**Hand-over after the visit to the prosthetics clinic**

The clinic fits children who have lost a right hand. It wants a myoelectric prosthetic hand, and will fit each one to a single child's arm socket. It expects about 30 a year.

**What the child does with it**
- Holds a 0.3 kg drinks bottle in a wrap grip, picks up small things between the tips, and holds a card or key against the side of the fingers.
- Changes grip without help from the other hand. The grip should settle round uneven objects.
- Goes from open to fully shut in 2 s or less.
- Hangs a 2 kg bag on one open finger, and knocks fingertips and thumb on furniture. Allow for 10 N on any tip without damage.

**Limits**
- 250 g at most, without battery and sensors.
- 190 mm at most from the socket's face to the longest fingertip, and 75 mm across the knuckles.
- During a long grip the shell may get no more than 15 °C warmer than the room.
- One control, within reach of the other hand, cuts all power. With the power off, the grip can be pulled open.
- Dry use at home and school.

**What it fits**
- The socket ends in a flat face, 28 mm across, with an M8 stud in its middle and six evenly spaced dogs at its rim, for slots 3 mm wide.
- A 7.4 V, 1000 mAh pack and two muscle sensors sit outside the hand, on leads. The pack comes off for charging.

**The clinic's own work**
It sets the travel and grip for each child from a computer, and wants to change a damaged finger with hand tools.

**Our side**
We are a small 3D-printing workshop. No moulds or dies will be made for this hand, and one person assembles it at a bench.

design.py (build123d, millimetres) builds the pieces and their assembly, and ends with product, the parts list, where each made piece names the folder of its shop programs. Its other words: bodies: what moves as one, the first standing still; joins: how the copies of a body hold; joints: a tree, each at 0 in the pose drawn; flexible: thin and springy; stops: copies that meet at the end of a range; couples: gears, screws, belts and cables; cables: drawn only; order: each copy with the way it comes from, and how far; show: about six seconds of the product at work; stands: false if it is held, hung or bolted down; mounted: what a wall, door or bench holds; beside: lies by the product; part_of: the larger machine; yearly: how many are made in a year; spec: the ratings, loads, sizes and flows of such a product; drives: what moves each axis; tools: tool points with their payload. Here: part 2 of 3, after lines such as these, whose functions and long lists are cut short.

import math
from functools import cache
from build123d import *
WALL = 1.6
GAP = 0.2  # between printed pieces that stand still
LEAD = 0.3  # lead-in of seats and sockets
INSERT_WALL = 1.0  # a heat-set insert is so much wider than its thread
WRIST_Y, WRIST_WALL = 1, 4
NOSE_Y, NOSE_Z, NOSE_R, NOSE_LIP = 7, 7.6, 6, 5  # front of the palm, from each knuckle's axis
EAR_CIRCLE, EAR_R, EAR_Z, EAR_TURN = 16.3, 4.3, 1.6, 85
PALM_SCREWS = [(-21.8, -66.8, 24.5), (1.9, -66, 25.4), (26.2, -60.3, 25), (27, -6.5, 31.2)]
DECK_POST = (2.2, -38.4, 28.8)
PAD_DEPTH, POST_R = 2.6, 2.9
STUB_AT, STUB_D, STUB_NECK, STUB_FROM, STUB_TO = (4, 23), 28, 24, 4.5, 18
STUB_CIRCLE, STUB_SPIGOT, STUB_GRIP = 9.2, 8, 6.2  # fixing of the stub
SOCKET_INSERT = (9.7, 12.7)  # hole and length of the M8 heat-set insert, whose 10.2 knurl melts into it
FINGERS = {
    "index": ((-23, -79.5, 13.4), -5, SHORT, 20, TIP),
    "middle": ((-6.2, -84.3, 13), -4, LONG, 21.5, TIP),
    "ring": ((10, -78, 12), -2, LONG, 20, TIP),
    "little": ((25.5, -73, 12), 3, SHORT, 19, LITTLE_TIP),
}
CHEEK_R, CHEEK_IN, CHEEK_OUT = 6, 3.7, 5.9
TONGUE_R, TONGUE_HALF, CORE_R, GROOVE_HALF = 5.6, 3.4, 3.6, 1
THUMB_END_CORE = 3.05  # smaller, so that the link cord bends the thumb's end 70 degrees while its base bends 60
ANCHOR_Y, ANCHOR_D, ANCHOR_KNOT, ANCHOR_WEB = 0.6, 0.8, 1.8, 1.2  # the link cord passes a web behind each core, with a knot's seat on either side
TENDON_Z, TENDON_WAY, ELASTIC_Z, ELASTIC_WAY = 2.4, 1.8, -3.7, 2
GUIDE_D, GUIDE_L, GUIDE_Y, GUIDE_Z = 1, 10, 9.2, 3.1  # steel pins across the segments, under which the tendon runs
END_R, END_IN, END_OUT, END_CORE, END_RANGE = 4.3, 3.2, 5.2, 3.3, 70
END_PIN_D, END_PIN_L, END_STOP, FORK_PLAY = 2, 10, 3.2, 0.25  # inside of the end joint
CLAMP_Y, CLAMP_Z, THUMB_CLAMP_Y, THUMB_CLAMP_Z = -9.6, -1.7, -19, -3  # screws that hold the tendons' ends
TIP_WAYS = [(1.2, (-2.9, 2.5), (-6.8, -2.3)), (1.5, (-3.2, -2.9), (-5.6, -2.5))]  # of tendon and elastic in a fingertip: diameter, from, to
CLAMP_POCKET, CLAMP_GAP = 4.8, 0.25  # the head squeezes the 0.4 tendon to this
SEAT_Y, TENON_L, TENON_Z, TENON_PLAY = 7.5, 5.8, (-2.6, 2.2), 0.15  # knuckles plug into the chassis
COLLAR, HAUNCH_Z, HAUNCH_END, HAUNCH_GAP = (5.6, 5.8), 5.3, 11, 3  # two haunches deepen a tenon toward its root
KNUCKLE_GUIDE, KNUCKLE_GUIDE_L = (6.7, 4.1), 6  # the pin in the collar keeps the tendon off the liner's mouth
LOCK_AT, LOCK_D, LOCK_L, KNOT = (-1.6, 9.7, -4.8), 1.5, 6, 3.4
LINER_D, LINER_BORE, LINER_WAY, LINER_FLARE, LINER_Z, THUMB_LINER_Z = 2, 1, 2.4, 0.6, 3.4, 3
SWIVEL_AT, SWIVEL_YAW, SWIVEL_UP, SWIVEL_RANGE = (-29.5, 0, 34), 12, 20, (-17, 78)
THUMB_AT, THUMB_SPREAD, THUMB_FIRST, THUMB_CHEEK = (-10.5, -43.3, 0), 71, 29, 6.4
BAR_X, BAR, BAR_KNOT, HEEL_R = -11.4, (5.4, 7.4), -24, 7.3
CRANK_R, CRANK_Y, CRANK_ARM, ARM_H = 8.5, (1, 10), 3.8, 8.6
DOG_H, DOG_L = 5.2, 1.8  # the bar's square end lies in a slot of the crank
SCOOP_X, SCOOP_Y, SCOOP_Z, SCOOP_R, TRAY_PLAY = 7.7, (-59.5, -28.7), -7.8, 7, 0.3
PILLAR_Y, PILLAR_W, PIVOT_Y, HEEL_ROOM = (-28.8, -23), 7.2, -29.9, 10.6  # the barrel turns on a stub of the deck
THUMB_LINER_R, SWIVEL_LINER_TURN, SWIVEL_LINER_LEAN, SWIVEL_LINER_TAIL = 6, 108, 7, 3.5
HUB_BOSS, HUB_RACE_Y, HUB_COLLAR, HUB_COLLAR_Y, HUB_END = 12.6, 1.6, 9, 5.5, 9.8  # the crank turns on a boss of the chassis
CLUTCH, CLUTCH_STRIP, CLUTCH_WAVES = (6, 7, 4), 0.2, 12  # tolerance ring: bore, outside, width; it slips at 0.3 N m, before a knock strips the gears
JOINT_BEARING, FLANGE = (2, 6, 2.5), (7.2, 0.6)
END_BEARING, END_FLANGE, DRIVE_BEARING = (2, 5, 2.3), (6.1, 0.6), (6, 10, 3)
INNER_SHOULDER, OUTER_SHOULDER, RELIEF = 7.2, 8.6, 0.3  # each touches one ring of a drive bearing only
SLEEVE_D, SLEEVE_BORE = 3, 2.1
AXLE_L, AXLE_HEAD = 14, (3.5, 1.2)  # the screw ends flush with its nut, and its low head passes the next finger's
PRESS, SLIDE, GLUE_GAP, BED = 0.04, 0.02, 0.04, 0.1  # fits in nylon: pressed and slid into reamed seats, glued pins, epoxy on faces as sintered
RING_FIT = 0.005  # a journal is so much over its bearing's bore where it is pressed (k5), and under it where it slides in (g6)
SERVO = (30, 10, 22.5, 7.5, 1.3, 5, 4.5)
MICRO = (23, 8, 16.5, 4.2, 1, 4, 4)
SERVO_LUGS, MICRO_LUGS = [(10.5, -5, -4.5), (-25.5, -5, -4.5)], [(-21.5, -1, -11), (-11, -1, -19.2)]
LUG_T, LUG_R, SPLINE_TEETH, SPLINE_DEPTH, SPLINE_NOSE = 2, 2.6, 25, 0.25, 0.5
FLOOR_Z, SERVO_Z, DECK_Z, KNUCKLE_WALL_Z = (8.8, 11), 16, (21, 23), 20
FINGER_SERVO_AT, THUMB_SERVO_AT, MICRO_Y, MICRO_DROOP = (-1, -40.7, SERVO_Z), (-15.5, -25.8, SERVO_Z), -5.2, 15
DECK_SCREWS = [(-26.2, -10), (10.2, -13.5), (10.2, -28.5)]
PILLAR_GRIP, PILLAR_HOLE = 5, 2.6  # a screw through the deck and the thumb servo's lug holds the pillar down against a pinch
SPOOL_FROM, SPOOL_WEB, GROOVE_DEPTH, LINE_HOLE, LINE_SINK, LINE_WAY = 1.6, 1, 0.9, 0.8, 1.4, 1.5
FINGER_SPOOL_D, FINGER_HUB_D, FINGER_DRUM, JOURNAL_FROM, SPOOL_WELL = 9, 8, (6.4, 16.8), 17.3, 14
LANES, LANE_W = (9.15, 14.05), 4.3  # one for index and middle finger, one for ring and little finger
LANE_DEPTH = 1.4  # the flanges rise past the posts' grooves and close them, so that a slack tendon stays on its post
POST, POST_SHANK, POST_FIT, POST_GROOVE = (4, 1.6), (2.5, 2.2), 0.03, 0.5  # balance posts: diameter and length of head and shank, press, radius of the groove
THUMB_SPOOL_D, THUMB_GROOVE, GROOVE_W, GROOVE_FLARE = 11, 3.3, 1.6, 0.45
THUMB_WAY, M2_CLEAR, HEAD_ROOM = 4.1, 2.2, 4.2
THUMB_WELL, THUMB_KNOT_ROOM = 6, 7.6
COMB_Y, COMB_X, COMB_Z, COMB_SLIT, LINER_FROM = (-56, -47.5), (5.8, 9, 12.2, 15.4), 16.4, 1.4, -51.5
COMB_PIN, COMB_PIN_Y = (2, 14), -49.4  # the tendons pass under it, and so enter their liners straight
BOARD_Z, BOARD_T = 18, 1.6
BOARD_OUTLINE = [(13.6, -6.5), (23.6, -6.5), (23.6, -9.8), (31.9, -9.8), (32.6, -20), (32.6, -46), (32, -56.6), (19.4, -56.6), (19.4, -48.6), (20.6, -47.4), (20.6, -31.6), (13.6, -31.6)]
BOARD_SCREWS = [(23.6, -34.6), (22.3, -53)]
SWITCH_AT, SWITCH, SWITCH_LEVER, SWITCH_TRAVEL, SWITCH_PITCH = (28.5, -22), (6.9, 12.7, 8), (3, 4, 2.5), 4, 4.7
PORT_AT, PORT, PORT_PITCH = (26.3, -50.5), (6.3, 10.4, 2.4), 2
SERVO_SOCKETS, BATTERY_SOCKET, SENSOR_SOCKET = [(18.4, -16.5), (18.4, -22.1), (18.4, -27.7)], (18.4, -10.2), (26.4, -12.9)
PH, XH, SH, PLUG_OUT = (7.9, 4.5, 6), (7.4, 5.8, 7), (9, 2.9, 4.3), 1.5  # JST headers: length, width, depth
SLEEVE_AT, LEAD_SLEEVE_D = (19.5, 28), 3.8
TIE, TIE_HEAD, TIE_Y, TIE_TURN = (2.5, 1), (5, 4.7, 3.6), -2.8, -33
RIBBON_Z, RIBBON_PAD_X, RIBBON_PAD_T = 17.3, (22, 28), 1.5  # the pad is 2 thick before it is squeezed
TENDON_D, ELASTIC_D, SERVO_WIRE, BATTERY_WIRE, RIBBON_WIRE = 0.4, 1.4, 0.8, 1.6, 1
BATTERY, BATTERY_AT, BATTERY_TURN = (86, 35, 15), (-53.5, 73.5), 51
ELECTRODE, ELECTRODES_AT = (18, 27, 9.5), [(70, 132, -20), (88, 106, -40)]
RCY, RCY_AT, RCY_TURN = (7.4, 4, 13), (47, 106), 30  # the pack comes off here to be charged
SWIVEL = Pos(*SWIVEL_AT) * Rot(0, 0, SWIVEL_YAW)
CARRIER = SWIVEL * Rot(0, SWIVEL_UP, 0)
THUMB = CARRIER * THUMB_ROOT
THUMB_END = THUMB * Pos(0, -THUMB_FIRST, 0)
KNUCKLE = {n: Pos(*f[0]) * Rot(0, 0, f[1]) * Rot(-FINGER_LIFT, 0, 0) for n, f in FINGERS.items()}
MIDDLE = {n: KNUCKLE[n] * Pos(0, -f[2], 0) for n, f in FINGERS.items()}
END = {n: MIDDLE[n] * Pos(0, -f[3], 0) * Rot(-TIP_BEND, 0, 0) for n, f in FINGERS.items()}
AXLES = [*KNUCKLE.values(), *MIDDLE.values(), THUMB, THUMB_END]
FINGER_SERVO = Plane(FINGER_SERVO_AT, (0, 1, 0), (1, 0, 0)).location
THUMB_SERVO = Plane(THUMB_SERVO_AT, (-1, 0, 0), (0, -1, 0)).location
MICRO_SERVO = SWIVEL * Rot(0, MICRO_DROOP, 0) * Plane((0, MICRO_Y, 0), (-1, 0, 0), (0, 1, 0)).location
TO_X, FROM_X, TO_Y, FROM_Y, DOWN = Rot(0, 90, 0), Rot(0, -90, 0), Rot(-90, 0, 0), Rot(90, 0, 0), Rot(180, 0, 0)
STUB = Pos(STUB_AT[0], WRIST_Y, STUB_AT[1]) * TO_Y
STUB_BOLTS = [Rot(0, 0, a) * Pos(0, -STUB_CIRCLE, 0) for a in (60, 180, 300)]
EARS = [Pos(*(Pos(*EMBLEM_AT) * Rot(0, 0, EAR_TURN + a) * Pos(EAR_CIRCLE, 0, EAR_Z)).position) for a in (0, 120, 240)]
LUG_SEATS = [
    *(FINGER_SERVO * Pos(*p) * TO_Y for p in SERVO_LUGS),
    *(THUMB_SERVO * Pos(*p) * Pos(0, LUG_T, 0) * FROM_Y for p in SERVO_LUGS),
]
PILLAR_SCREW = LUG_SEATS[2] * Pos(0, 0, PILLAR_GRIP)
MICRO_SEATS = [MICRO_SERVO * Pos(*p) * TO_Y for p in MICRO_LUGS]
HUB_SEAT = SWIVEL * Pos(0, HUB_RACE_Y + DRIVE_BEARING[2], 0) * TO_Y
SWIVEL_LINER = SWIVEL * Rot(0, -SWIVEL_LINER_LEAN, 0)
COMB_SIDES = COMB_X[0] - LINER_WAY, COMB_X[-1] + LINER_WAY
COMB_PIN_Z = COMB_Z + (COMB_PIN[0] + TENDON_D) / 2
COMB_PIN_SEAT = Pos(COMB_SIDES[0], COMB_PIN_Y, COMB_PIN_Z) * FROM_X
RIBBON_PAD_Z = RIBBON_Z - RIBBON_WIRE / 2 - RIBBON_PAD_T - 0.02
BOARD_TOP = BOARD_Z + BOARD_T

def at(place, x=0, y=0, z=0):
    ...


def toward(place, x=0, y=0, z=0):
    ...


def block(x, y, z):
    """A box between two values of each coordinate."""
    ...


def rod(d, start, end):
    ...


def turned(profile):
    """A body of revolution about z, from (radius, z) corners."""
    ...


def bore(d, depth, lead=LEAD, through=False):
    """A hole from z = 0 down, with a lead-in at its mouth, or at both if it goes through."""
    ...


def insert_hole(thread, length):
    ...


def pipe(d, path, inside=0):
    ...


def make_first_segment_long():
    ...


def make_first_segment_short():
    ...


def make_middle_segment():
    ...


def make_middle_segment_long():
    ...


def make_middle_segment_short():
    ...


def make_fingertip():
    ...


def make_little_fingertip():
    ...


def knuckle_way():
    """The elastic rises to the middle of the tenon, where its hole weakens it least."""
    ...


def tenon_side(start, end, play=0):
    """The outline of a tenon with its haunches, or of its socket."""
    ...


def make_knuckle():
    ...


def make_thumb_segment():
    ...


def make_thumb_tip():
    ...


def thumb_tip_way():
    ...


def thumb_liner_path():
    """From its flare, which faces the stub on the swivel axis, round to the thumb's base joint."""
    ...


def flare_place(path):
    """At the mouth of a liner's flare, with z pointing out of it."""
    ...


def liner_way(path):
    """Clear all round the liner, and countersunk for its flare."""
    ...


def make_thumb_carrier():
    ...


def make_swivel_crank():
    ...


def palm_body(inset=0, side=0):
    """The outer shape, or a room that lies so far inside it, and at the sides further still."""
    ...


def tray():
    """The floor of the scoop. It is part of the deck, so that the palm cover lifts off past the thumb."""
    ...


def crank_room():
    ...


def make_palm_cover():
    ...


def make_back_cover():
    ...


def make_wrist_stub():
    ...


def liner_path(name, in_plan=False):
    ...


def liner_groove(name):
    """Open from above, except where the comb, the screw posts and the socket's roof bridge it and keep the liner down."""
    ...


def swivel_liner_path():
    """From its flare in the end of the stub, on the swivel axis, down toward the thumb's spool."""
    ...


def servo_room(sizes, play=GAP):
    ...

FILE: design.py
def make_chassis():
    wrist, bottom, floor = WRIST_Y - WRIST_WALL, *FLOOR_Z
    spool_y, seat = FINGER_SERVO_AT[1], FINGER_SERVO_AT[0] + JOURNAL_FROM
    runs = {n: (-45 if n == "index" else at(p, -4.6, SEAT_Y).X, 45 if n == "little" else at(p, 4.6, SEAT_Y).X) for n, p in KNUCKLE.items()}
    front, rear = ([(x, FINGERS[n][0][1] + dy) for n, run in runs.items() for x in run] for dy in (NOSE_Y + 0.3, NOSE_Y + 4))
    with BuildPart() as chassis:
        add(block((-40, 40), (wrist, WRIST_Y), (0, 45)))  # wrist wall
        with BuildSketch(Plane.XY.offset(bottom)):  # floor, with windows
            Polygon((-40, 0), (-40, -80), (26.5, -80), (26.5, -31.6), (19, -24), (19, 0), align=None)
            with Locations((-8, -13.5), (-12.5, -49)):
                RectangleRounded(17, 16, 3, mode=Mode.SUBTRACT)
        extrude(amount=floor - bottom)
        with BuildSketch():  # knuckle wall
            Polygon(*rear, (45, -90), (-45, -90), align=None)
        extrude(amount=KNUCKLE_WALL_Z)
        with Locations(*KNUCKLE.values()):
            add(block((-5.4, 5.4), (SEAT_Y, SEAT_Y + TENON_L), (-8, 6.4)))
        add([block((-40, -23), (-32, wrist), (bottom, DECK_Z[0])), block((-40, -23), (-72, -32), (bottom, SERVO_Z))])  # rails
        add([block((7, 13.2), (-31.6, wrist), (bottom, DECK_Z[0])), block((seat - 0.2, seat + 3.4), (-70, -31.6), (bottom, 13.4)), block((seat - 0.2, seat + 3.4), (-60, spool_y), (bottom, SERVO_Z + 1))])
        add([block((-24, -9), (-65, -62), (bottom, 13.5)), block((-1, 0.6), (-63.4, -47), (bottom, 13))])
        add(block((seat - 0.2, seat + 3.4), (spool_y - 6.8, spool_y + 6.8), (bottom, SERVO_Z + 4)))  # pedestal of the spool's bearing
        add(block(COMB_SIDES, COMB_Y, (bottom, KNUCKLE_WALL_Z)))  # the comb, and the blocks that back the bends of the liners
        add([block((-0.6, COMB_SIDES[1]), (-74, COMB_Y[0]), (bottom, KNUCKLE_WALL_Z)), block((17, 26.5), (-66, COMB_Y[0]), (bottom, BOARD_Z - 0.4)), block((-24, -14), (-72, -64), (bottom, KNUCKLE_WALL_Z))])
        add([rod(2 * POST_R - 0.4, (x, y, bottom), (x, y, BOARD_Z)) for x, y in BOARD_SCREWS])
        add(block((13, 14.6), (-26, -12), (bottom, BOARD_Z)))  # ledge under the board
        add([rod(2 * POST_R, (x, y, z - PAD_DEPTH - 5.4), (x, y, z - PAD_DEPTH)) for x, y, z in PALM_SCREWS])
        add([block((x - 2, x + 2), (y - 6, y), (z - PAD_DEPTH - 5, KNUCKLE_WALL_Z)) for x, y, z in PALM_SCREWS[1:2]])
        x, y, z = PALM_SCREWS[3]
        add(block((x - 2.5, x + 2.5), (y, wrist), (z - PAD_DEPTH - 5.4, z - PAD_DEPTH - 0.4)))
        add([rod(2 * POST_R, at(s, z=-3.8), at(s)) for s in LUG_SEATS[:2]])
        with BuildSketch():  # ahead of the knuckle wall, and where the back cover's rim passes the front corner
            Polygon(*front, (45, -90), (-45, -90), align=None)
            Polygon((31.6, -50), (45, -50), (45, -90), (30, -90), (30, -66), align=None)
        extrude(amount=40, mode=Mode.SUBTRACT)
        add(crank_room(), mode=Mode.SUBTRACT)
        add(SWIVEL * rod(HUB_BOSS, (0, -1, 0), (0, CRANK_Y[0], 0)))
        add(palm_body(WALL + GAP, 0.5), mode=Mode.INTERSECT)
        add(SWIVEL * rod(HUB_BOSS, (0, CRANK_Y[0] - GAP, 0), (0, HUB_RACE_Y + DRIVE_BEARING[2], 0)))  # boss of the crank's bearing
        with Locations(HUB_SEAT):
            add([bore(DRIVE_BEARING[1] - PRESS, DRIVE_BEARING[2]), bore(OUTER_SHOULDER, DRIVE_BEARING[2] + RELIEF), bore(DRIVE_BEARING[0] + 0.8, 9)], mode=Mode.SUBTRACT)
        add([rod(2 * POST_R, at(e, z=WALL), at(e, z=bottom - EAR_Z + 1.5)) for e in EARS])  # feet
        with Locations(FINGER_SERVO, THUMB_SERVO):
            add(servo_room(SERVO), mode=Mode.SUBTRACT)
        with Locations(LUG_SEATS):
            add([insert_hole(2, 3), block((-3.3, 3.3), (-LUG_R - GAP, LUG_R + GAP), (0, 4))], mode=Mode.SUBTRACT)
        with Locations(FINGER_SERVO):  # well of the spool, and the open seat in which its bearing is bedded once the servo is screwed down
            bed, well, ends = DRIVE_BEARING[1] / 2 + BED, (FINGER_DRUM[0] - 0.5, JOURNAL_FROM - 0.2), (JOURNAL_FROM - 1, JOURNAL_FROM + 4)
            add([rod(SPOOL_WELL, (0, 0, well[0]), (0, 0, well[1])), block((-4, 4), (-9, 0), well)], mode=Mode.SUBTRACT)
            add([rod(2 * bed, (0, 0, ends[0]), (0, 0, ends[1])), block((-bed - 0.05, bed + 0.05), (0.5, 9), ends)], mode=Mode.SUBTRACT)
        with Locations(THUMB_SERVO):  # the spool's well and the recess for its knot leave the foot under them whole
            add([block((-7, 7), (-8, SERVO_Z - bottom), (0.5, THUMB_WELL)), rod(THUMB_SPOOL_D, (0, 0, 0.5), (0, 0, THUMB_KNOT_ROOM))], mode=Mode.SUBTRACT)
        add(block((6.5, 11.6), (-9.5, wrist - 0.8), (floor, 25)), mode=Mode.SUBTRACT)  # the thumb servo's lead rises here
        with Locations(MICRO_SERVO):
            add([block((MICRO[3] - MICRO[0] - 0.3, 12), (-4.3, 25), (-MICRO[2], 0.3)), block((-4.2, 12), (-4.3, 25), (0, MICRO[6] + 0.4))], mode=Mode.SUBTRACT)
        end = SEAT_Y + TENON_L
        with BuildPart(mode=Mode.PRIVATE) as socket:
            extrude(tenon_side(0, end + 0.3, TENON_PLAY), amount=TONGUE_HALF + TENON_PLAY, both=True)
            add(block((-CHEEK_IN, CHEEK_IN), (0, SEAT_Y), (-12, COLLAR[1] + GAP)))
        with Locations(*KNUCKLE.values()):  # sockets of the knuckles
            add(socket.part, mode=Mode.SUBTRACT)
            add(block((-1.2, KNOT - 0.8), (end, end + KNOT), (-2.1, KNOT - 1.7)), mode=Mode.SUBTRACT)  # the elastic's knot lies here
            x, y, _ = LOCK_AT  # a punch drives the pin out from above
            add([rod(LOCK_D, (x, y, -10), (x, y, 0)), rod(1.1, (x, y, 0), (x, y, 9))], mode=Mode.SUBTRACT)
        add([liner_groove(name) for name in FINGERS], mode=Mode.SUBTRACT)
        add([block((x - COMB_SLIT / 2, x + COMB_SLIT / 2), (LINER_FROM - GAP, COMB_Y[1] + 1), (COMB_Z - COMB_SLIT / 2, 25)) for x in COMB_X], mode=Mode.SUBTRACT)
        with Locations(COMB_PIN_SEAT):
            add(bore(COMB_PIN[0] + GLUE_GAP, COMB_PIN[1] + 3, 0.2), mode=Mode.SUBTRACT)
        for k, (x, y, z) in enumerate(PALM_SCREWS):  # the first hole opens into the index liner's groove
            add(Pos(x, y, z - PAD_DEPTH) * bore(2.5 + INSERT_WALL, 4.2 if k else 5, 0.15), mode=Mode.SUBTRACT)
        with Locations([STUB * b for b in STUB_BOLTS]):
            add(insert_hole(2.5, 4), mode=Mode.SUBTRACT)
        with Locations([(x, y, DECK_Z[0]) for x, y in DECK_SCREWS], [(x, y, BOARD_Z) for x, y in BOARD_SCREWS], [e * Pos(0, 0, WALL) * DOWN for e in EARS]):
            add(insert_hole(2, 3), mode=Mode.SUBTRACT)
        with BuildSketch(Plane(STUB)):  # pilot of the wrist stub
            Circle(STUB_SPIGOT / 2)
            with Locations((0, STUB_SPIGOT - 1)):
                Rectangle(STUB_SPIGOT, STUB_SPIGOT, mode=Mode.SUBTRACT)
        extrude(amount=-WRIST_WALL, mode=Mode.SUBTRACT)
        with BuildSketch(Plane.XZ.offset(-WRIST_Y)):  # the leads lie in notches that the covers close
            with Locations((SLEEVE_AT[0], SLEEVE_AT[1] + 5)):
                SlotCenterToCenter(10, LEAD_SLEEVE_D + 0.4, rotation=90)
            with Locations((RIBBON_PAD_X[0] - 0.4, RIBBON_PAD_Z)):
                Rectangle(20, RIBBON_PAD_T + RIBBON_WIRE + 0.04, align=Align.MIN)
        extrude(amount=WRIST_WALL, mode=Mode.SUBTRACT)
        add(block((SLEEVE_AT[0] - 3.2, SLEEVE_AT[0] + 3.2), (wrist, TIE_Y + 2.4), (SLEEVE_AT[1] - 7.5, 45)), mode=Mode.SUBTRACT)  # the cable tie bears here
    return chassis.part


def make_deck():
    under, top = DECK_Z
    (front, rear), half, path = PILLAR_Y, PILLAR_W / 2, swivel_liner_path()
    x, y, z = DECK_POST
    with BuildPart() as deck:
        with Locations(MICRO_SEATS):  # cradle of the swivel servo
            Cylinder(POST_R, 14, align=(Align.CENTER, Align.CENTER, Align.MAX))
        with Locations(MICRO_SERVO):
            add(block((-20, -4), (-16, -MICRO[1] / 2), (-12.5, -9.5)))
            add(servo_room(MICRO), mode=Mode.SUBTRACT)
        with Locations(SWIVEL):  # pillar of the swivel bearing
            add([rod(PILLAR_W, (0, rear, 0), (0, PIVOT_Y, 0)), block((-half, half), PILLAR_Y, (-14, 0)), block((-half, 10), (rear - 3, rear), (-14, -2.4))])
        with Locations(SWIVEL * Pos(0, PIVOT_Y, 0) * FROM_Y):  # its stub, on which the bearing is bedded in epoxy, lined up by the carrier
            r, long = DRIVE_BEARING[0] / 2 - BED, DRIVE_BEARING[2]
            add(turned([(0, 0), (r, 0), (r, long - LEAD), (r - LEAD, long), (0, long)]))
        split(bisect_by=Plane.XY.offset(top - 1), keep=Keep.TOP)
        with BuildSketch(Plane.XY.offset(under)):
            Polygon((-28.6, -3.4), (-28.6, -27.6), (-23, -26.6), (-6, -26.6), (-1.5, -32), (-1.5, y), (x + POST_R, y), (x + POST_R, -31.6), (13, -31.6), (13, -10), (6.5, -10), (6.5, -3.4), align=None)
            with Locations((1.5, -20)):
                RectangleRounded(7, 12, 2, mode=Mode.SUBTRACT)
            with Locations(DECK_SCREWS):
                Circle(1.15, mode=Mode.SUBTRACT)
        extrude(amount=top - under)
        add(rod(2 * POST_R, (x, y, under), (x, y, z - PAD_DEPTH)))
        add(tray())
        with Locations(SWIVEL):  # the tray's root passes under the palm cover's wall
            add([block((-4.6, x1), (SCOOP_Y[1] - 4, rear), (z0 - SWIVEL_AT[2], SCOOP_Z - 0.5)) for x1, z0 in ((-0.6, under + GAP), (4.5, top + 0.2))])
        with Locations((x, y, z - PAD_DEPTH)):
            add(bore(2.5 + INSERT_WALL, 4.2, 0.15), mode=Mode.SUBTRACT)
        with Locations(MICRO_SEATS):
            add([insert_hole(2, 3), block((-3.3, 3.3), (-3.3, 3.3), (0, 5))], mode=Mode.SUBTRACT)
        with Locations(PILLAR_SCREW):  # the pillar's foot, and the way of its screw
            add(block((-2 * LUG_R, LUG_R), (-LUG_R, LUG_R), (LUG_T - PILLAR_GRIP, 0)))
            add([rod(PILLAR_HOLE, (0, 0, -PILLAR_GRIP), (0, 0, 0)), rod(HEAD_ROOM + 2 * GAP, (0, 0, 0), (0, 0, 15))], mode=Mode.SUBTRACT)
        with Locations(LUG_SEATS[3]):  # over the head of the thumb servo's other screw
            add(block((-3.2, 3.2), (-2.3, 2.3), (0, 4.3)), mode=Mode.SUBTRACT)
        add(THUMB_SERVO * rod(THUMB_SPOOL_D + 3, (0, 0, 0.5), (0, 0, 8)), mode=Mode.SUBTRACT)
        with BuildPart(mode=Mode.PRIVATE) as way:  # the liner's bend lies in a groove that is open toward the wrist
            add(block((-LINER_D / 2, LINER_D / 2), (front, rear + 1), (-THUMB_LINER_R - 2, 0)))
            add(rod(2 * THUMB_LINER_R, *(path @ 0 + Vector(x, 0, -THUMB_LINER_R) for x in (-2, 2))), mode=Mode.SUBTRACT)
        add([SWIVEL_LINER * cut for cut in (way.part, liner_way(path), rod(LINER_WAY, path @ 1, path @ 1 + (path % 1) * 4))], mode=Mode.SUBTRACT)
    return deck.part


def make_control_board():
    with BuildPart() as board:
        with BuildSketch() as outline:
            Polygon(*BOARD_OUTLINE, align=None)
            fillet(outline.vertices(), 0.6)
            with Locations(BOARD_SCREWS):
                Circle(1.1, mode=Mode.SUBTRACT)
        extrude(amount=BOARD_T)
    return board.part


# ---- turned pieces
def spline_outline(d):
    """The serration of a servo's output."""
    corners = 2 * SPLINE_TEETH
    return [tuple(at(Rot(0, 0, 360 * k / corners), d / 2 - k % 2 * SPLINE_DEPTH))[:2] for k in range(corners)]


def spline_socket(sizes, mouth, clear=0):
    """Serrated from the mouth on, and plain at its floor."""
    d, top = sizes[5:]
    with BuildPart() as socket:
        with BuildSketch(Plane.XY.offset(mouth)):
            Polygon(*spline_outline(d), align=None)
        extrude(amount=top - mouth - SPLINE_NOSE + 0.1)
        add(rod(d - 2 * SPLINE_DEPTH, (0, 0, mouth), (0, 0, top + clear)))
    return socket.part


def grooves(d, width, depth, places, flare=0):
    """The rim of a spool, from low z to high."""
    rim, half = d / 2 + depth, width / 2
    return [p for z in places for p in ((rim, z - half - flare), (d / 2, z - half), (d / 2, z + half), (rim, z + half + flare))]


def finger_spool_profile():
    hub, rim, journal = FINGER_HUB_D / 2, FINGER_SPOOL_D / 2 + LANE_DEPTH, (DRIVE_BEARING[0] + RING_FIT) / 2
    (start, end), top = FINGER_DRUM, JOURNAL_FROM + DRIVE_BEARING[2]
    return [(hub - LEAD, SPOOL_FROM), (hub, SPOOL_FROM + LEAD), (hub, start), (rim, start), *grooves(FINGER_SPOOL_D, LANE_W, LANE_DEPTH, LANES), (rim, end),
            (INNER_SHOULDER / 2, end), (INNER_SHOULDER / 2, JOURNAL_FROM), (journal, JOURNAL_FROM), (journal, top - LEAD), (journal - LEAD, top)]


def post_places():
    return [Pos(0, FINGER_SPOOL_D / 2, z) * TO_Y for z in LANES]


def make_finger_spool():
    top = JOURNAL_FROM + DRIVE_BEARING[2]
    with BuildPart() as spool:
        with BuildSketch(Plane.XZ):
            Polygon((0, SPOOL_FROM), *finger_spool_profile(), (0, top), align=None)
        revolve(axis=Axis.Z)
        add(spline_socket(SERVO, SPOOL_FROM), mode=Mode.SUBTRACT)
        with Locations((0, 0, top)):
            CounterBoreHole(M2_CLEAR / 2, HEAD_ROOM / 2, top - SERVO[6] - 2 * SPOOL_WEB)
        with Locations(post_places()):
            add(bore(POST_SHANK[0], FINGER_SPOOL_D / 2, 0.2), mode=Mode.SUBTRACT)
    return spool.part


def post_profile():
    """The shank, from its end to the rim of the head."""
    r, long = (POST_SHANK[0] + POST_FIT) / 2, POST_SHANK[1]
    return [(r - 0.2, -long), (r, 0.2 - long), (r, 0), (POST[0] / 2, 0)]


def make_balance_post():
    """The tendon of two fingers is looped round it, and slides on to the free finger when the other meets the object."""
    d, high = POST
    with BuildPart() as post:
        with BuildSketch(Plane.XZ):
            Polygon((0, -POST_SHANK[1]), *post_profile(), (d / 2, high), (0, high), align=None)
            with Locations((d / 2, high / 2)):
                Circle(POST_GROOVE, mode=Mode.SUBTRACT)
        revolve(axis=Axis.Z)
    return post.part


def thumb_spool_profile():
    rim, top = THUMB_SPOOL_D / 2 + GROOVE_DEPTH, SERVO[6] + SPOOL_WEB
    return [(rim, SPOOL_FROM), *grooves(THUMB_SPOOL_D, GROOVE_W, GROOVE_DEPTH, [THUMB_GROOVE], GROOVE_FLARE), (rim, top - LEAD), (rim - LEAD, top)]


def make_thumb_spool():
    """Two dead turns take the pull off the countersunk hole, through which the tendon dives to its knot on the outer face."""
    with BuildPart() as spool:
        with BuildSketch(Plane.XZ):
            Polygon((0, SPOOL_FROM), *thumb_spool_profile(), (0, SERVO[6] + SPOOL_WEB), align=None)
        revolve(axis=Axis.Z)
        add(spline_socket(SERVO, SPOOL_FROM), mode=Mode.SUBTRACT)
        Hole(M2_CLEAR / 2)
        with Locations((THUMB_WAY, 0)):
            Hole(LINE_WAY / 2)
        with Locations(Pos(THUMB_SPOOL_D / 2, 0, THUMB_GROOVE) * TO_X):
            CounterSinkHole(LINE_HOLE / 2, LINE_SINK / 2, THUMB_SPOOL_D / 2 - THUMB_WAY, 90)
    return spool.part


def hub_profile():
    """From the servo outward: journal, stepped collar, and the seat of the tolerance ring."""
    journal, shoulder, collar, seat = (DRIVE_BEARING[0] - RING_FIT) / 2, INNER_SHOULDER / 2, HUB_COLLAR / 2, CLUTCH[0] / 2
    start, ring, back, top = MICRO[4] + 0.3, *(y - MICRO_Y for y in (HUB_RACE_Y + DRIVE_BEARING[2], HUB_COLLAR_Y, HUB_END))
    return [(journal - LEAD, start), (journal, start + LEAD), (journal, ring), (shoulder, ring), (shoulder, ring + RELIEF), (collar, ring + RELIEF),
            (collar, back), (seat, back), (seat, top - GAP), (seat - GAP, top)]


def make_swivel_hub():
    """It runs in a bearing of its own and floats on the serration, so that the swivel servo takes torque only."""
    (_, start), *_, (_, top) = profile = hub_profile()
    with BuildPart() as hub:
        with BuildSketch(Plane.XZ):
            Polygon((0, start), *profile, (0, top), align=None)
        revolve(axis=Axis.Z)
        add(spline_socket(MICRO, start, RELIEF), mode=Mode.SUBTRACT)
    return hub.part


def sleeve_profile():
    r, top = (SLEEVE_D + PRESS) / 2, 2 * CHEEK_IN
    return [(r, 0), (r, top - 0.2), (r - 0.2, top)]


def make_axle_sleeve():
    """It stands between the inner rings, so that the axle's nut cannot pinch the fork."""
    with BuildPart() as sleeve:
        with BuildSketch(Plane.XZ):
            Polygon((SLEEVE_BORE / 2, 0), *sleeve_profile(), (SLEEVE_BORE / 2, 2 * CHEEK_IN), align=None)
        revolve(axis=Axis.Z)
    return sleeve.part


# ---- bought pieces
def race(sizes):
    return sizes[0] / 2 + (sizes[1] - sizes[0]) * 0.16


@cache
def inner_ring(sizes):
    r, top, edge = sizes[0] / 2, sizes[2], 0.15
    return turned([(r, edge), (r + edge, 0), (race(sizes), 0), (race(sizes), top), (r + edge, top), (r, top - edge)])


@cache
def outer_ring(sizes, flange=None):
    """With its shields; a flange lies at the top."""
    r, top, inside = sizes[1] / 2, sizes[2], race(sizes) + 0.05
    rim = [(r, top - flange[1]), (flange[0] / 2, top - flange[1]), (flange[0] / 2, top)] if flange else [(r, top)]
    return turned([(inside, 0.25), (r - 0.55, 0.25), (r - 0.55, 0), (r, 0), *rim, (r - 0.55, top), (r - 0.55, top - 0.25), (inside, top - 0.25)])


def cross_recess(d, top):
    with BuildPart() as recess:
        with BuildSketch(Plane.XZ, Plane.YZ):
            Polygon((-0.55 * d, top), (-0.15 * d, top - 0.55 * d), (0.15 * d, top - 0.55 * d), (0.55 * d, top), align=None)
        extrude(amount=0.12 * d, both=True)
    return recess.part


@cache
def pan_screw(d, length):
    head, high = {2: (4, 1.6), 2.5: (5, 2.1)}[d]
    point = [(0.38 * d, -length), (d / 2, 0.12 * d - length)]
    with BuildPart() as screw:
        with BuildSketch(Plane.XZ):
            with BuildLine():
                Polyline((0.3 * head, high), (0, high), (0, -length), *point, (d / 2, 0), (head / 2, 0), (head / 2, 0.45 * high))
                ThreePointArc((head / 2, 0.45 * high), (0.43 * head, 0.8 * high), (0.3 * head, high))
            make_face()
        revolve(axis=Axis.Z)
        add(cross_recess(d, high), mode=Mode.SUBTRACT)
    return screw.part


def make_palm_screw():
    with BuildPart() as screw:
        add(turned([(0, -6), (1, -6), (1.25, -5.75), (1.25, -1.3), (2.35, -0.2), (2.35, 0), (0, 0)]))
        add(cross_recess(2.5, 0), mode=Mode.SUBTRACT)
    return screw.part


def make_axle_screw():
    r, high = AXLE_HEAD[0] / 2, AXLE_HEAD[1]
    with BuildPart() as screw:
        with BuildSketch(Plane.XZ):
            with BuildLine():
                Polyline((0.85, high), (0, high), (0, -AXLE_L), (0.8, -AXLE_L), (1, 0.2 - AXLE_L), (1, 0), (r, 0), (r, 0.25))
                RadiusArc((r, 0.25), (0.85, high), -2)
            make_face()
        revolve(axis=Axis.Z)
        with BuildSketch(Plane.XY.offset(high)):
            RegularPolygon(0.65, 6, major_radius=False)
        extrude(amount=-0.8, mode=Mode.SUBTRACT)
    return screw.part


def make_axle_nut():
    with BuildPart() as nut:
        with BuildSketch():
            RegularPolygon(2, 6, major_radius=False)
        extrude(amount=1.6)
        add(turned([(1, 0), (2, 0), (2.4, 0.3), (2.4, 1.3), (2, 1.6), (1, 1.6)]), mode=Mode.INTERSECT)
    return nut.part


@cache
def insert(thread, length, hole=None):
    r = (hole or thread + INSERT_WALL) / 2
    return turned([(thread / 2, 0), (r, 0), (r, -length), (thread / 2, -length)])


@cache
def dowel(d, length):
    return turned([(0, 0), (0.4 * d, 0), (d / 2, 0.1 * d), (d / 2, length - 0.1 * d), (0.4 * d, length), (0, length)])


def make_spring_pin():
    with BuildPart() as pin:
        Cylinder(LOCK_D / 2, LOCK_L, align=(Align.CENTER, Align.CENTER, Align.MIN))
        chamfer(pin.edges().filter_by(GeomType.CIRCLE), 0.35, 0.15)
        Hole(LOCK_D / 2 - 0.3)
        add(block((-0.09, 0.09), (-LOCK_D, 0), (0, LOCK_L)), mode=Mode.SUBTRACT)
    return pin.part


def liner(path, flared=False):
    inner, outer = LINER_BORE / 2, LINER_D / 2
    with BuildPart() as tube:
        add(pipe(LINER_D, path, LINER_BORE))
        if flared:
            with Locations(flare_place(path)):
                add(turned([(inner, -LINER_FLARE), (outer, -LINER_FLARE), (outer + LINER_FLARE, 0), (inner + LINER_FLARE, 0)]))
    return tube.part


def make_tolerance_ring():
    """A split strip whose waves are squeezed between hub and crank."""
    inner, outer = (CLUTCH[0] - SLIDE) / 2, (CLUTCH[1] + PRESS) / 2
    with BuildPart() as ring:
        with BuildSketch():
            Circle(inner + CLUTCH_STRIP)
            with PolarLocations(outer - 0.7, CLUTCH_WAVES, 180 / CLUTCH_WAVES):
                Circle(0.7)
            Circle(inner, mode=Mode.SUBTRACT)
            Rectangle(CLUTCH[1], CLUTCH_STRIP, align=(Align.MIN, Align.CENTER), mode=Mode.SUBTRACT)
        extrude(amount=CLUTCH[2])
    return ring.part


@cache
def servo_case(sizes):
    """The output is the z axis and the case's top is z = 0; its long end, where the lead leaves, lies toward -x."""
    length, thick, high, axis, collar, spline, _ = sizes
    with BuildPart() as case:
        with BuildSketch():
            with Locations((axis - length / 2, 0)):
                RectangleRounded(length, thick, 2.2 if sizes == MICRO else 1)
        extrude(amount=-high)
        Cylinder(thick / 2 - 0.7, collar, align=(Align.CENTER, Align.CENTER, Align.MIN))
        for x, y, z in SERVO_LUGS if sizes == SERVO else MICRO_LUGS:
            inward = (0, 4) if z < -high else (math.copysign(4, -x), 0)
            with BuildSketch(Plane.XZ.offset(-y)):
                SlotCenterPoint((x + inward[0] / 2, z + inward[1] / 2), (x, z), 2 * LUG_R)
                with Locations((x, z)):
                    Circle(1.1, mode=Mode.SUBTRACT)
            extrude(amount=-LUG_T)
        with Locations((0, 0, collar)):
            Hole(spline / 2 + 0.05, 3)
    return case.part


@cache
def servo_output(sizes):
    collar, spline, top = sizes[4:]
    with BuildPart() as output:
        add(rod(spline, (0, 0, collar - 3), (0, 0, collar)))
        with BuildSketch(Plane.XY.offset(collar)):
            Polygon(*spline_outline(spline - 0.02), align=None)
        extrude(amount=top - collar - SPLINE_NOSE)
        add(rod(spline - 3 * SPLINE_DEPTH, (0, 0, collar), (0, 0, top)))
        with Locations((0, 0, top)):
            Hole(1, 4)
    return output.part


def make_switch_body():
    wide, long, high = SWITCH
    with BuildPart() as body:
        Box(wide, long, high, align=(Align.CENTER, Align.CENTER, Align.MIN))
        with Locations((0, 0, high)):
            Box(SWITCH_LEVER[0] + 0.2, SWITCH_LEVER[1] + SWITCH_TRAVEL, 2, mode=Mode.SUBTRACT)
    return body.part


def make_switch_lever():
    wide, long, high = SWITCH_LEVER
    with BuildPart() as lever:
        with Locations((0, -SWITCH_TRAVEL / 2, SWITCH[2] - 1)):
            Box(wide, long, high + 1, align=(Align.CENTER, Align.CENTER, Align.MIN))
        chamfer(lever.edges().group_by(Axis.Z)[-1], 0.4)
    return lever.part


def make_port():
    """Five sockets for the computer's lead. The origin is the middle of its row of pins."""
    deep, wide, high = PORT
    with BuildPart() as port:
        add(block((1.3, 1.3 + deep), (-wide / 2, wide / 2), (0, high)))
        add([block((3, 2 + deep), (k * PORT_PITCH - 0.55, k * PORT_PITCH + 0.55), (high / 2 - 0.55, high / 2 + 0.55)) for k in range(-2, 3)], mode=Mode.SUBTRACT)
    return port.part


def make_port_contact():
    with BuildPart() as contact:
        with BuildSketch(Plane.YZ.offset(3)):
            Rectangle(1.1 + PRESS, 1.1 + PRESS)
            Rectangle(0.5, 0.5, mode=Mode.SUBTRACT)
        extrude(amount=PORT[0] - 1.8)
    return contact.part


@cache
def plug_socket(long, wide, high):
    """A shrouded header, open toward +z, with a slot for its plug's key."""
    with BuildPart() as socket:
        Box(long, wide, high, align=(Align.CENTER, Align.CENTER, Align.MIN))
        add(block((0.5 - long / 2, long / 2 - 0.5), (0.5 - wide / 2, wide / 2 - 0.5), (1.5, high)), mode=Mode.SUBTRACT)
        add(block((-1, 1), (0, wide), (1.5, high)), mode=Mode.SUBTRACT)
    return socket.part

@cache
def plug(long, wide, high):
    with BuildPart() as body:
        grip = (wide + PRESS) / 2 - 0.5
        add(block((0.5 - long / 2, long / 2 - 0.5), (-grip, grip), (1.5, high + PLUG_OUT)))
        add(block((-0.9, 0.9), (0, wide / 2), (1.5, high + PLUG_OUT)))
    return body.part


def make_cable_tie():
    """Drawn tight round the sleeve of the pack's leads, whose axis is y."""
    r, (wide, strap), (long, across, high) = LEAD_SLEEVE_D / 2, TIE, TIE_HEAD
    with BuildPart() as tie:
        with Locations((-r - strap / 2, 0, -r - high / 2)):
            Box(long, across, high)
            fillet(tie.edges().filter_by(Axis.Z), long / 5)
            fillet(tie.faces().sort_by(Axis.Z)[0].edges(), strap / 3)
            Box(strap * 2, wide + 0.6, high, mode=Mode.SUBTRACT)  # the slot for the tail
            Box(strap, wide, high)  # the tail, cut flush
        with BuildSketch(Plane.XZ):
            Circle(r + strap)
            with Locations((-(r + strap) / 2, -(r + strap) / 2)):
                Rectangle(r + strap, r + strap)
            Circle(r, mode=Mode.SUBTRACT)
            with Locations((-r / 2, -r / 2)):
                Rectangle(r, r, mode=Mode.SUBTRACT)
        extrude(amount=wide / 2, both=True)
    return tie.part


def make_ribbon_pad():
    with BuildPart() as pad:
        Box(RIBBON_PAD_X[1] - RIBBON_PAD_X[0], WRIST_WALL, RIBBON_PAD_T, align=Align.MIN)
    return pad.part


def make_battery():
    with BuildPart() as pack:
        with BuildSketch():
            RectangleRounded(*BATTERY[:2], 6)
        extrude(amount=BATTERY[2])
        fillet(pack.edges().filter_by(Plane.XY), 4)
    return pack.part


def make_electrode():
    wide, long, high = ELECTRODE
    with BuildPart() as electrode:
        with BuildSketch():
            RectangleRounded(wide, long, 3)
        extrude(amount=high - 1)
        with BuildSketch(Plane.XY.offset(high - 1)):
            with GridLocations(0, 9, 1, 3):
                SlotOverall(wide - 5, 5)
        extrude(amount=1)
    return electrode.part


# ---- where the small pieces sit
FORKS = [(axle * Pos(side * CHEEK_IN, 0, 0) * turn) for axle in AXLES for side, turn in ((-1, FROM_X), (1, TO_X))]
GUIDES = [p * Pos(-GUIDE_L / 2, -GUIDE_Y, GUIDE_Z) * TO_X for p in AXLES]
GUIDES += [p * Pos(-GUIDE_L / 2, GUIDE_Y, GUIDE_Z) * TO_X for p in (*MIDDLE.values(), THUMB_END)]
CLAMPS = [*(p * Pos(0, CLAMP_Y, CLAMP_Z) * DOWN for p in END.values()), THUMB_END * Pos(0, THUMB_CLAMP_Y, THUMB_CLAMP_Z) * DOWN]
SMALL_INSERTS = [*LUG_SEATS, *MICRO_SEATS, *(Pos(x, y, DECK_Z[0]) for x, y in DECK_SCREWS), *(Pos(x, y, BOARD_Z) for x, y in BOARD_SCREWS), *(e * Pos(0, 0, WALL) * DOWN for e in EARS)]
SMALL_GRIPS = [LUG_T] * 6 + [DECK_Z[1] - DECK_Z[0]] * 3 + [BOARD_T] * 2 + [WALL] * 3
COVER_INSERTS = [*(Pos(x, y, z - PAD_DEPTH) for x, y, z in (*PALM_SCREWS, DECK_POST)), *(STUB * b for b in STUB_BOLTS)]
CRANK_INSERT = CARRIER * Pos(BAR_X, CRANK_Y[0] + DOG_L, 0) * TO_Y
INSERT_SCREWS = [p * Pos(0, 0, grip) for p, grip in zip((*SMALL_INSERTS, CRANK_INSERT), (*SMALL_GRIPS, CRANK_ARM - DOG_L))]
DRIVE_RACES = [FINGER_SERVO * Pos(0, 0, JOURNAL_FROM), SWIVEL * Pos(0, PIVOT_Y, 0) * FROM_Y, SWIVEL * Pos(0, HUB_RACE_Y, 0) * TO_Y]
END_RACES = [p * turn * Pos(0, 0, END_IN - FORK_PLAY - END_BEARING[2]) for p in END.values() for turn in (FROM_X, TO_X)]
SWITCH_PLACE, PORT_PLACE = Pos(*SWITCH_AT, BOARD_TOP), Pos(*PORT_AT, BOARD_TOP)
SERVO_PLUGS, BATTERY_PLUG = [Pos(x, y, BOARD_TOP) for x, y in SERVO_SOCKETS], Pos(*BATTERY_SOCKET, BOARD_TOP)
SENSOR_PLUG = Pos(SENSOR_SOCKET[0], SENSOR_SOCKET[1] - SH[2] / 2, BOARD_Z - SH[1] / 2) * TO_Y
PACK_PLUG = Pos(*RCY_AT, RCY[1] / 2) * Rot(0, 0, RCY_TURN) * TO_Y
BATTERY_PLACE = Pos(*BATTERY_AT) * Rot(0, 0, BATTERY_TURN)
ELECTRODE_PLACES = [Pos(x, y) * Rot(0, 0, turn) for x, y, turn in ELECTRODES_AT]

if __name__ == "__main__":
    knuckle, sleeve, nut, palm_screw, contact = make_knuckle(), make_axle_sleeve(), make_axle_nut(), make_palm_screw(), make_port_contact()
    electrode, spring_pin, axle_screw = make_electrode(), make_spring_pin(), make_axle_screw()
    assembly = Compound(children=[
        Location() * make_chassis(),  # Chassis-1
        Location() * make_deck(),  # Deck-1
        Location() * make_palm_cover(),  # Palm cover-1
        Location() * make_back_cover(),  # Back cover-1
        STUB * make_wrist_stub(),  # Wrist stub-1
        *[p * knuckle for p in KNUCKLE.values()],  # Knuckle
        *[KNUCKLE[n] * make_first_segment_short() for n in ("index", "little")],  # First segment short
        *[KNUCKLE[n] * make_first_segment_long() for n in ("middle", "ring")],  # First segment long
        *[MIDDLE[n] * make_middle_segment() for n in ("index", "ring")],  # Middle segment
        MIDDLE["middle"] * make_middle_segment_long(),  # Middle segment long-1
        MIDDLE["little"] * make_middle_segment_short(),  # Middle segment short-1
        *[END[n] * make_fingertip() for n in ("index", "middle", "ring")],  # Fingertip
        END["little"] * make_little_fingertip(),  # Little fingertip-1
        CARRIER * make_thumb_carrier(),  # Thumb carrier-1
        CARRIER * make_swivel_crank(),  # Swivel crank-1
        THUMB * make_thumb_segment(),  # Thumb segment-1
        THUMB_END * make_thumb_tip(),  # Thumb tip-1
        FINGER_SERVO * make_finger_spool(),  # Finger spool-1
        THUMB_SERVO * make_thumb_spool(),  # Thumb spool-1
        MICRO_SERVO * make_swivel_hub(),  # Swivel hub-1
        *[FINGER_SERVO * p * make_balance_post() for p in post_places()],  # Balance post
        *[p * Pos(CHEEK_IN, 0, 0) * FROM_X * sleeve for p in AXLES],  # Axle sleeve
        Pos(0, 0, BOARD_Z) * make_control_board(),  # Control board-1
        *[p * servo_case(SERVO) for p in (FINGER_SERVO, THUMB_SERVO)],  # Servo case
        *[p * servo_output(SERVO) for p in (FINGER_SERVO, THUMB_SERVO)],  # Servo output
        MICRO_SERVO * servo_case(MICRO),  # Swivel servo case-1
        MICRO_SERVO * servo_output(MICRO),  # Swivel servo output-1
        *[p * outer_ring(JOINT_BEARING, FLANGE) for p in FORKS],  # Joint bearing outer
        *[p * inner_ring(JOINT_BEARING) for p in FORKS],  # Joint bearing inner
        *[p * outer_ring(END_BEARING, END_FLANGE) for p in END_RACES],  # End bearing outer
        *[p * inner_ring(END_BEARING) for p in END_RACES],  # End bearing inner
        *[p * outer_ring(DRIVE_BEARING) for p in DRIVE_RACES],  # Drive bearing outer
        *[p * inner_ring(DRIVE_BEARING) for p in DRIVE_RACES],  # Drive bearing inner
        CARRIER * Pos(0, HUB_COLLAR_Y, 0) * TO_Y * make_tolerance_ring(),  # Tolerance ring-1
        *[p * Pos(0, 0, JOINT_BEARING[2]) * axle_screw for p in FORKS[::2]],  # Axle screw
        *[p * Pos(0, 0, JOINT_BEARING[2]) * nut for p in FORKS[1::2]],  # Axle nut
        *[p * Pos(-END_PIN_L / 2, 0, 0) * TO_X * dowel(END_PIN_D, END_PIN_L) for p in END.values()],  # End pin
        *[p * dowel(GUIDE_D, GUIDE_L) for p in GUIDES],  # Guide pin
        *[p * Pos(-KNUCKLE_GUIDE_L / 2, *KNUCKLE_GUIDE) * TO_X * dowel(GUIDE_D, KNUCKLE_GUIDE_L) for p in KNUCKLE.values()],  # Short guide pin
        Pos((sum(COMB_SIDES) - COMB_PIN[1]) / 2, COMB_PIN_Y, COMB_PIN_Z) * TO_X * dowel(*COMB_PIN),  # Comb pin-1
        *[p * Pos(*LOCK_AT) * spring_pin for p in KNUCKLE.values()],  # Knuckle pin
        *[p * Pos(0, 0, CLAMP_GAP) * pan_screw(2, 4) for p in CLAMPS],  # Clamp screw
        *[p * insert(2, 3) for p in (*SMALL_INSERTS, CRANK_INSERT, *CLAMPS)],  # Small insert
        *[p * pan_screw(2, 5) for p in INSERT_SCREWS[:2]],  # Small screw
        FINGER_SERVO * Pos(0, 0, SERVO[6] + 2 * SPOOL_WEB) * pan_screw(2, 5),  # Small screw-3
        *[p * pan_screw(2, 5) for p in INSERT_SCREWS[3:]],  # Small screw
        PILLAR_SCREW * pan_screw(2, 8),  # Pillar screw-1
        THUMB_SERVO * Pos(0, 0, SERVO[6] + SPOOL_WEB) * pan_screw(2, 4),  # Horn screw-1
        *[p * insert(2.5, 4) for p in COVER_INSERTS],  # Cover insert
        *[p * Pos(0, 0, PAD_DEPTH) * Rot(0, 0, 20 * k) * palm_screw for k, p in enumerate(COVER_INSERTS[:5])],  # Palm screw
        *[p * Pos(0, 0, STUB_GRIP) * pan_screw(2.5, 10) for p in COVER_INSERTS[5:]],  # Stub screw
        STUB * Pos(0, 0, STUB_TO - WRIST_Y) * insert(8, SOCKET_INSERT[1], SOCKET_INSERT[0]),  # Socket insert-1
        Location() * liner(liner_path("index")),  # Index liner-1
        Location() * liner(liner_path("middle")),  # Middle liner-1
        Location() * liner(liner_path("ring")),  # Ring liner-1
        Location() * liner(liner_path("little")),  # Little liner-1
        CARRIER * liner(thumb_liner_path(), True),  # Thumb liner-1
        SWIVEL_LINER * liner(swivel_liner_path(), True),  # Swivel liner-1
        SWITCH_PLACE * make_switch_body(),  # Switch body-1
        SWITCH_PLACE * make_switch_lever(),  # Switch lever-1
        PORT_PLACE * make_port(),  # Port-1
        *[PORT_PLACE * Pos(0, k * PORT_PITCH, PORT[2] / 2) * contact for k in range(-2, 3)],  # Port contact
        *[p * plug_socket(*PH) for p in SERVO_PLUGS],  # Servo socket
        *[p * plug(*PH) for p in SERVO_PLUGS],  # Servo plug
        BATTERY_PLUG * plug_socket(*XH),  # Battery socket-1
        BATTERY_PLUG * plug(*XH),  # Battery plug-1
        SENSOR_PLUG * plug_socket(*SH),  # Sensor socket-1
        SENSOR_PLUG * plug(*SH),  # Sensor plug-1
        Pos(SLEEVE_AT[0], TIE_Y, SLEEVE_AT[1]) * Rot(0, TIE_TURN, 0) * make_cable_tie(),  # Cable tie-1
        Pos(RIBBON_PAD_X[0], WRIST_Y - WRIST_WALL, RIBBON_PAD_Z) * make_ribbon_pad(),  # Ribbon pad-1
        PACK_PLUG * plug_socket(*RCY),  # Pack socket-1
        PACK_PLUG * plug(*RCY),  # Pack plug-1
        BATTERY_PLACE * make_battery(),  # Battery-1
        *[p * electrode for p in ELECTRODE_PLACES],  # Electrode
    ])


# ---- cords and wires
def cable(d, finish, *stretches):
    """Through (body, points) in turn, heading at each point from the one before to the one after."""
    spots = [(body, Vector(p)) for body, points in stretches for p in points]
    ways = [((p - spots[max(k - 1, 0)][1]) / max((p - spots[max(k - 1, 0)][1]).length, 0.01) + (spots[min(k + 1, len(spots) - 1)][1] - p) / max((spots[min(k + 1, len(spots) - 1)][1] - p).length, 0.01)).normalized() for k, (_, p) in enumerate(spots)]
    return {"d": d, "finish": finish, "through": [[body, list(p), list(way)] for (body, p), way in zip(spots, ways)]}


def along(place, *points):
    return [at(place, 0, y, z) for y, z in points]


def tendon_through(place, length):
    """Under both guide pins of a forked segment."""
    return along(place, (-6, 2.85), (-GUIDE_Y, 2.3), (GUIDE_Y - length, 2.3), (6 - length, 2.85))


def elastic_through(place, length):
    return along(place, (-5.5, ELASTIC_Z), (5.5 - length, ELASTIC_Z))


def hitch(clamp):
    """Once round the shank of a clamp screw, under its head."""
    return [at(clamp * Rot(0, 0, -a), 0, -1.3, CLAMP_GAP / 2) for a in range(60, 420, 60)]


def link_cord(names, root, end, core=CORE_R):
    """A taut figure of eight from one core to the next, with a stopper knot on both sides of the web behind each: the second joint must bend with the first."""
    def round_core(place, r):
        hole, wrap = r + ANCHOR_Y, r + TENDON_D / 2 + 0.05
        over = [at(place * Rot(a, 0, 0), -0.75, wrap) for a in (100, 70, 40)]
        under = [at(place * Rot(-a, 0, 0), 0.75, wrap) for a in (62, 100)]
        return [*over, at(place, 0, hole, ANCHOR_WEB + 0.4), at(place, 0, hole, -0.4), at(place, 0.4, r, -2.4), *under]

    first, second = round_core(root, CORE_R), round_core(end * Rot(0, 0, 180), core)
    return cable(TENDON_D, "grey plastic", (names[0], first[4:]), (names[1], [(first[-1] + second[0]) / 2]), (names[2], second), (names[1], [(second[-1] + first[0]) / 2]), (names[0], first[:5]))


def finger_tendon(name, strand):
    """From the spool, under the comb's pin, through its liner and under every guide pin to the clamp."""
    k, (_, _, first, middle, _), path = list(FINGERS).index(name), FINGERS[name], liner_path(name)
    over, comb = CORE_R + TENDON_D / 2 + 0.05, Pos(COMB_X[k], COMB_PIN_Y, COMB_PIN_Z)
    start = [at(FINGER_SERVO * Rot(0, 0, 31), 0, FINGER_SPOOL_D / 2 + 0.25, strand), *(at(comb * Rot(a, 0, 0), z=COMB_Z - COMB_PIN_Z - 0.02) for a in (31, 0))]
    return [("palm", [*start, *(path @ (n / 16) for n in range(17)), *along(KNUCKLE[name], (KNUCKLE_GUIDE[0] - 0.3, LINER_Z - 0.05), (0, over))]),
            (f"{name} first", tendon_through(KNUCKLE[name], first)),
            (f"{name} middle", along(MIDDLE[name], (0, over), (-6, 2.85), (-GUIDE_Y, 2.3), (4.5 - middle, 2.5))),
            (f"{name} tip", [*along(END[name], (-1.3, END_CORE), TIP_WAYS[0][1], (-6.3, CLAMP_Z), (-7.8, CLAMP_Z - 0.3)), *hitch(CLAMPS[k])])]


def pair_tendon(lane, one, other):
    """One braid of 350 N closes two fingers. It runs from tip to tip round a balance post, and is set to length at the clamps."""
    r, post = POST[0] / 2 - POST_GROOVE + TENDON_D / 2, FINGER_SERVO * Pos(0, (FINGER_SPOOL_D + POST[1]) / 2, lane)
    back = [(body, points[::-1]) for body, points in finger_tendon(one, lane - r)[::-1]]
    return cable(TENDON_D, "grey plastic", *back, ("finger spool", [at(post * Rot(0, -a, 0), z=-r) for a in range(0, 181, 45)]), *finger_tendon(other, lane + r))


def finger_cords(name):
    """The shock cord opens the finger.

    Between its knots, behind the tenon and in the middle segment, it is stretched by a third (2.5 N, and 4 N when shut), which holds both
    joints on their open stops. Its last span is hardly stretched, so the tendon's setting alone gives the fingertip its bend at rest.
    """
    _, _, first, middle, _ = FINGERS[name]
    under = -CORE_R - ELASTIC_D / 2 - 0.05
    elastic = cable(ELASTIC_D, "white rubber",
        ("palm", [*(at(KNUCKLE[name], *(knuckle_way() @ n)) for n in (1, 0.7, 0.45, 0.2, 0)), at(KNUCKLE[name], 0, 0, under)]),
        (f"{name} first", elastic_through(KNUCKLE[name], first)),
        (f"{name} middle", along(MIDDLE[name], (0, under), (-6.5, ELASTIC_Z), (5.5 - middle, -3.2), (-middle, -END_CORE - 0.75))),
        (f"{name} tip", along(END[name], (-0.5, -END_CORE - 0.75), *TIP_WAYS[1][1:])))
    return [elastic, link_cord(("palm", f"{name} first", f"{name} middle"), KNUCKLE[name], MIDDLE[name])]


def thumb_cords():
    """The tendon passes the swivel on its axis, from liner to liner, so that turning doesn't bend the thumb. The elastic is knotted in the carrier's bar."""
    over, under = TENDON_D / 2 + 0.05, -ELASTIC_D / 2 - 0.05
    tendon = cable(TENDON_D, "grey plastic",
        ("thumb spool", [at(THUMB_SERVO, THUMB_SPOOL_D / 2 + over, 0, THUMB_GROOVE)]),
        ("palm", [at(SWIVEL_LINER, *(swivel_liner_path() @ (n / 8))) for n in range(8, -1, -1)]),
        ("carrier", [*(at(CARRIER, *(thumb_liner_path() @ (n / 6))) for n in range(7)), *along(THUMB, (0, CORE_R + over))]),
        ("thumb first", tendon_through(THUMB, THUMB_FIRST)),
        ("thumb tip", [*along(THUMB_END, (0, THUMB_END_CORE + over), (-6, 2.65), (-GUIDE_Y, 2.3)), *(at(THUMB_END, *(thumb_tip_way() @ n)) for n in (0.5, 0.7, 0.88)),
                       at(THUMB_END, -0.3, THUMB_CLAMP_Y + 2, THUMB_CLAMP_Z - 0.3), *hitch(CLAMPS[4])]))
    elastic = cable(ELASTIC_D, "white rubber",
        ("carrier", [at(CARRIER, BAR_X, BAR_KNOT, 0), at(CARRIER, BAR_X, THUMB_AT[1] + 8, 0)]),
        ("thumb first", [*along(THUMB, (-1.5, -4.6)), *elastic_through(THUMB, THUMB_FIRST)]),
        ("thumb tip", along(THUMB_END, (0, under - THUMB_END_CORE), (-6.9, ELASTIC_Z), (THUMB_CLAMP_Y + CLAMP_POCKET - 1, ELASTIC_Z))))
    return [tendon, elastic, link_cord(("carrier", "thumb first", "thumb tip"), THUMB, THUMB_END, THUMB_END_CORE)]


def servo_lead(socket, points):
    """Ground, supply and signal side by side, through (point, offset from one wire to the next), and down into the plug."""
    wires = []
    for k, colour in zip((-1, 0, 1), ("brown", "red", "orange")):
        end = [at(socket, k * 2 - 2.2, 0, PH[2] + PLUG_OUT + 2.4), at(socket, k * 2, 0, PH[2] + PLUG_OUT - 0.2)]
        wires.append(cable(SERVO_WIRE, f"{colour} plastic", ("palm", [*(Vector(p) + Vector(step) * k for p, step in points), *end])))
    return wires


def servo_leads():
    micro_step = tuple(toward(MICRO_SERVO, z=-0.9))
    return [
        *servo_lead(SERVO_PLUGS[0], [((6.9, -6.5, 13.5), (0, -0.9, 0)), ((9.8, -6.5, 16.5), (0, -0.9, 0)), ((9.8, -7, 24), (0, -0.9, 0)), ((10.8, -12.5, 29.3), (0, -0.6, 0.7))]),
        *servo_lead(SERVO_PLUGS[1], [(at(MICRO_SERVO, MICRO[3] - MICRO[0] + 0.1, 0, -4.5), micro_step), ((-3, -6.5, 28.8), (0, -0.9, 0)), ((3, -13, 28.8), (-0.5, -0.6, 0.3)), ((10, -21, 29.3), (0, -0.5, 0.7))]),
        *servo_lead(SERVO_PLUGS[2], [((-8, -63.1, 19), (0.9, 0, 0)), ((-8, -66, 20.4), (0.9, 0, 0)), ((-8, -63, 22.2), (0.9, 0, 0)), ((-7.5, -50, 22.4), (0.9, 0, 0)), ((-6, -38, 24), (0.9, 0, 0)), ((-1.5, -30, 26), (0.6, -0.7, 0)), ((9, -27.7, 28.6), (0, -0.7, 0.6))]),
    ]


def outside_leads():
    x, z = SLEEVE_AT
    top = XH[2] + PLUG_OUT
    runs = {-1: [(24, 46, 19), (30, 62, 11), (45, 84, 2.5)], 1: [(25, 42, 18), (34, 56, 8), (50, 80, 1.2)]}
    leads = [cable(LEAD_SLEEVE_D, "yellow plastic", ("palm", [(x, TIE_Y - 1.4, z), (x, WRIST_Y + 3, z), (x + 0.3, 16, z - 1), (x + 0.5, 30, z - 2.5)]))]
    for side, run in runs.items():
        finish = "red plastic" if side > 0 else "#7a2a1e plastic"
        inside = [at(BATTERY_PLUG, side * 1.25, 0, top - 0.2), at(BATTERY_PLUG, side * 1.1 + 0.3, 2.2, top + 2.2), (x + side * 0.8, TIE_Y - 1.4, z + 0.1)]
        sleeved = [(x + side * 0.8, WRIST_Y + 3, z), (x + 0.3 + side * 0.8, 16, z - 1), (x + 0.5 + side * 0.8, 30, z - 2.5)]
        socket, plugged = ([at(PACK_PLUG, side * 1.25, 0, k) for k in ends] for ends in ((-7, 0.2), (RCY[2] + PLUG_OUT - 0.2, RCY[2] + 7)))
        pack = [at(BATTERY_PLACE, BATTERY[0] / 2 + ahead, 8 + side * 1.5, 6) for ahead in (10, -0.2)]
        leads += [cable(BATTERY_WIRE, finish, ("palm", [*inside, *sleeved, *run, *socket])), cable(BATTERY_WIRE, finish, ("palm", [*plugged, (10, 128 + 2 * side, 1), *pack]))]
    ribbons = [(range(-3, 0), [(23.6, 11, 20), (28, 30, 19), (35, 50, 14), (42, 72, 8), (56, 96, 6)]), (range(4), [(29, 8, 18), (36, 23, 14), (43, 38, 10), (51, 62, 5), (63, 80, 4)])]
    for place, (pins, run) in zip(ELECTRODE_PLACES, ribbons):
        for pin in pins:
            side = (pin - sum(pins) / len(pins)) * RIBBON_WIRE
            start = [at(SENSOR_PLUG, pin, 0, SH[2] + PLUG_OUT - 0.2), (SENSOR_SOCKET[0] - 0.7 + pin, WRIST_Y - WRIST_WALL, RIBBON_Z), (SENSOR_SOCKET[0] - 0.7 + pin, WRIST_Y + 1, RIBBON_Z)]
            end = [at(place, side, -ELECTRODE[1] / 2 - ahead, 4) for ahead in (6, -0.2)]
            leads.append(cable(RIBBON_WIRE, "light grey plastic", ("palm", [*start, *((px + side, py, pz) for px, py, pz in run), *end])))
    return leads


# ---- the product
def copies(name, *numbers):
    return [f"{name}-{n}" for n in numbers]


def put(names, way, travel=20):
    return {"put": [names] if isinstance(names, str) else names, "from": list(way), "travel": travel}


def axle_parts(k):
    """What axle k fixes to its tongue."""
    return [f"Axle sleeve-{k}", f"Axle screw-{k}", f"Axle nut-{k}", *copies("Joint bearing inner", 2 * k - 1, 2 * k)]


def fork_parts(k):
    return copies("Joint bearing outer", 2 * k - 1, 2 * k)


def press_bearings(k):
    return [put([f"Joint bearing outer-{n}", f"Joint bearing inner-{n}"], toward(FORKS[n - 1], z=1), 6) for n in (2 * k - 1, 2 * k)]


def close_axle(k):
    """The nut goes on with thread locker."""
    return [put(f"Axle screw-{k}", toward(AXLES[k - 1], x=-1)), put(f"Axle nut-{k}", toward(AXLES[k - 1], x=1), 6)]
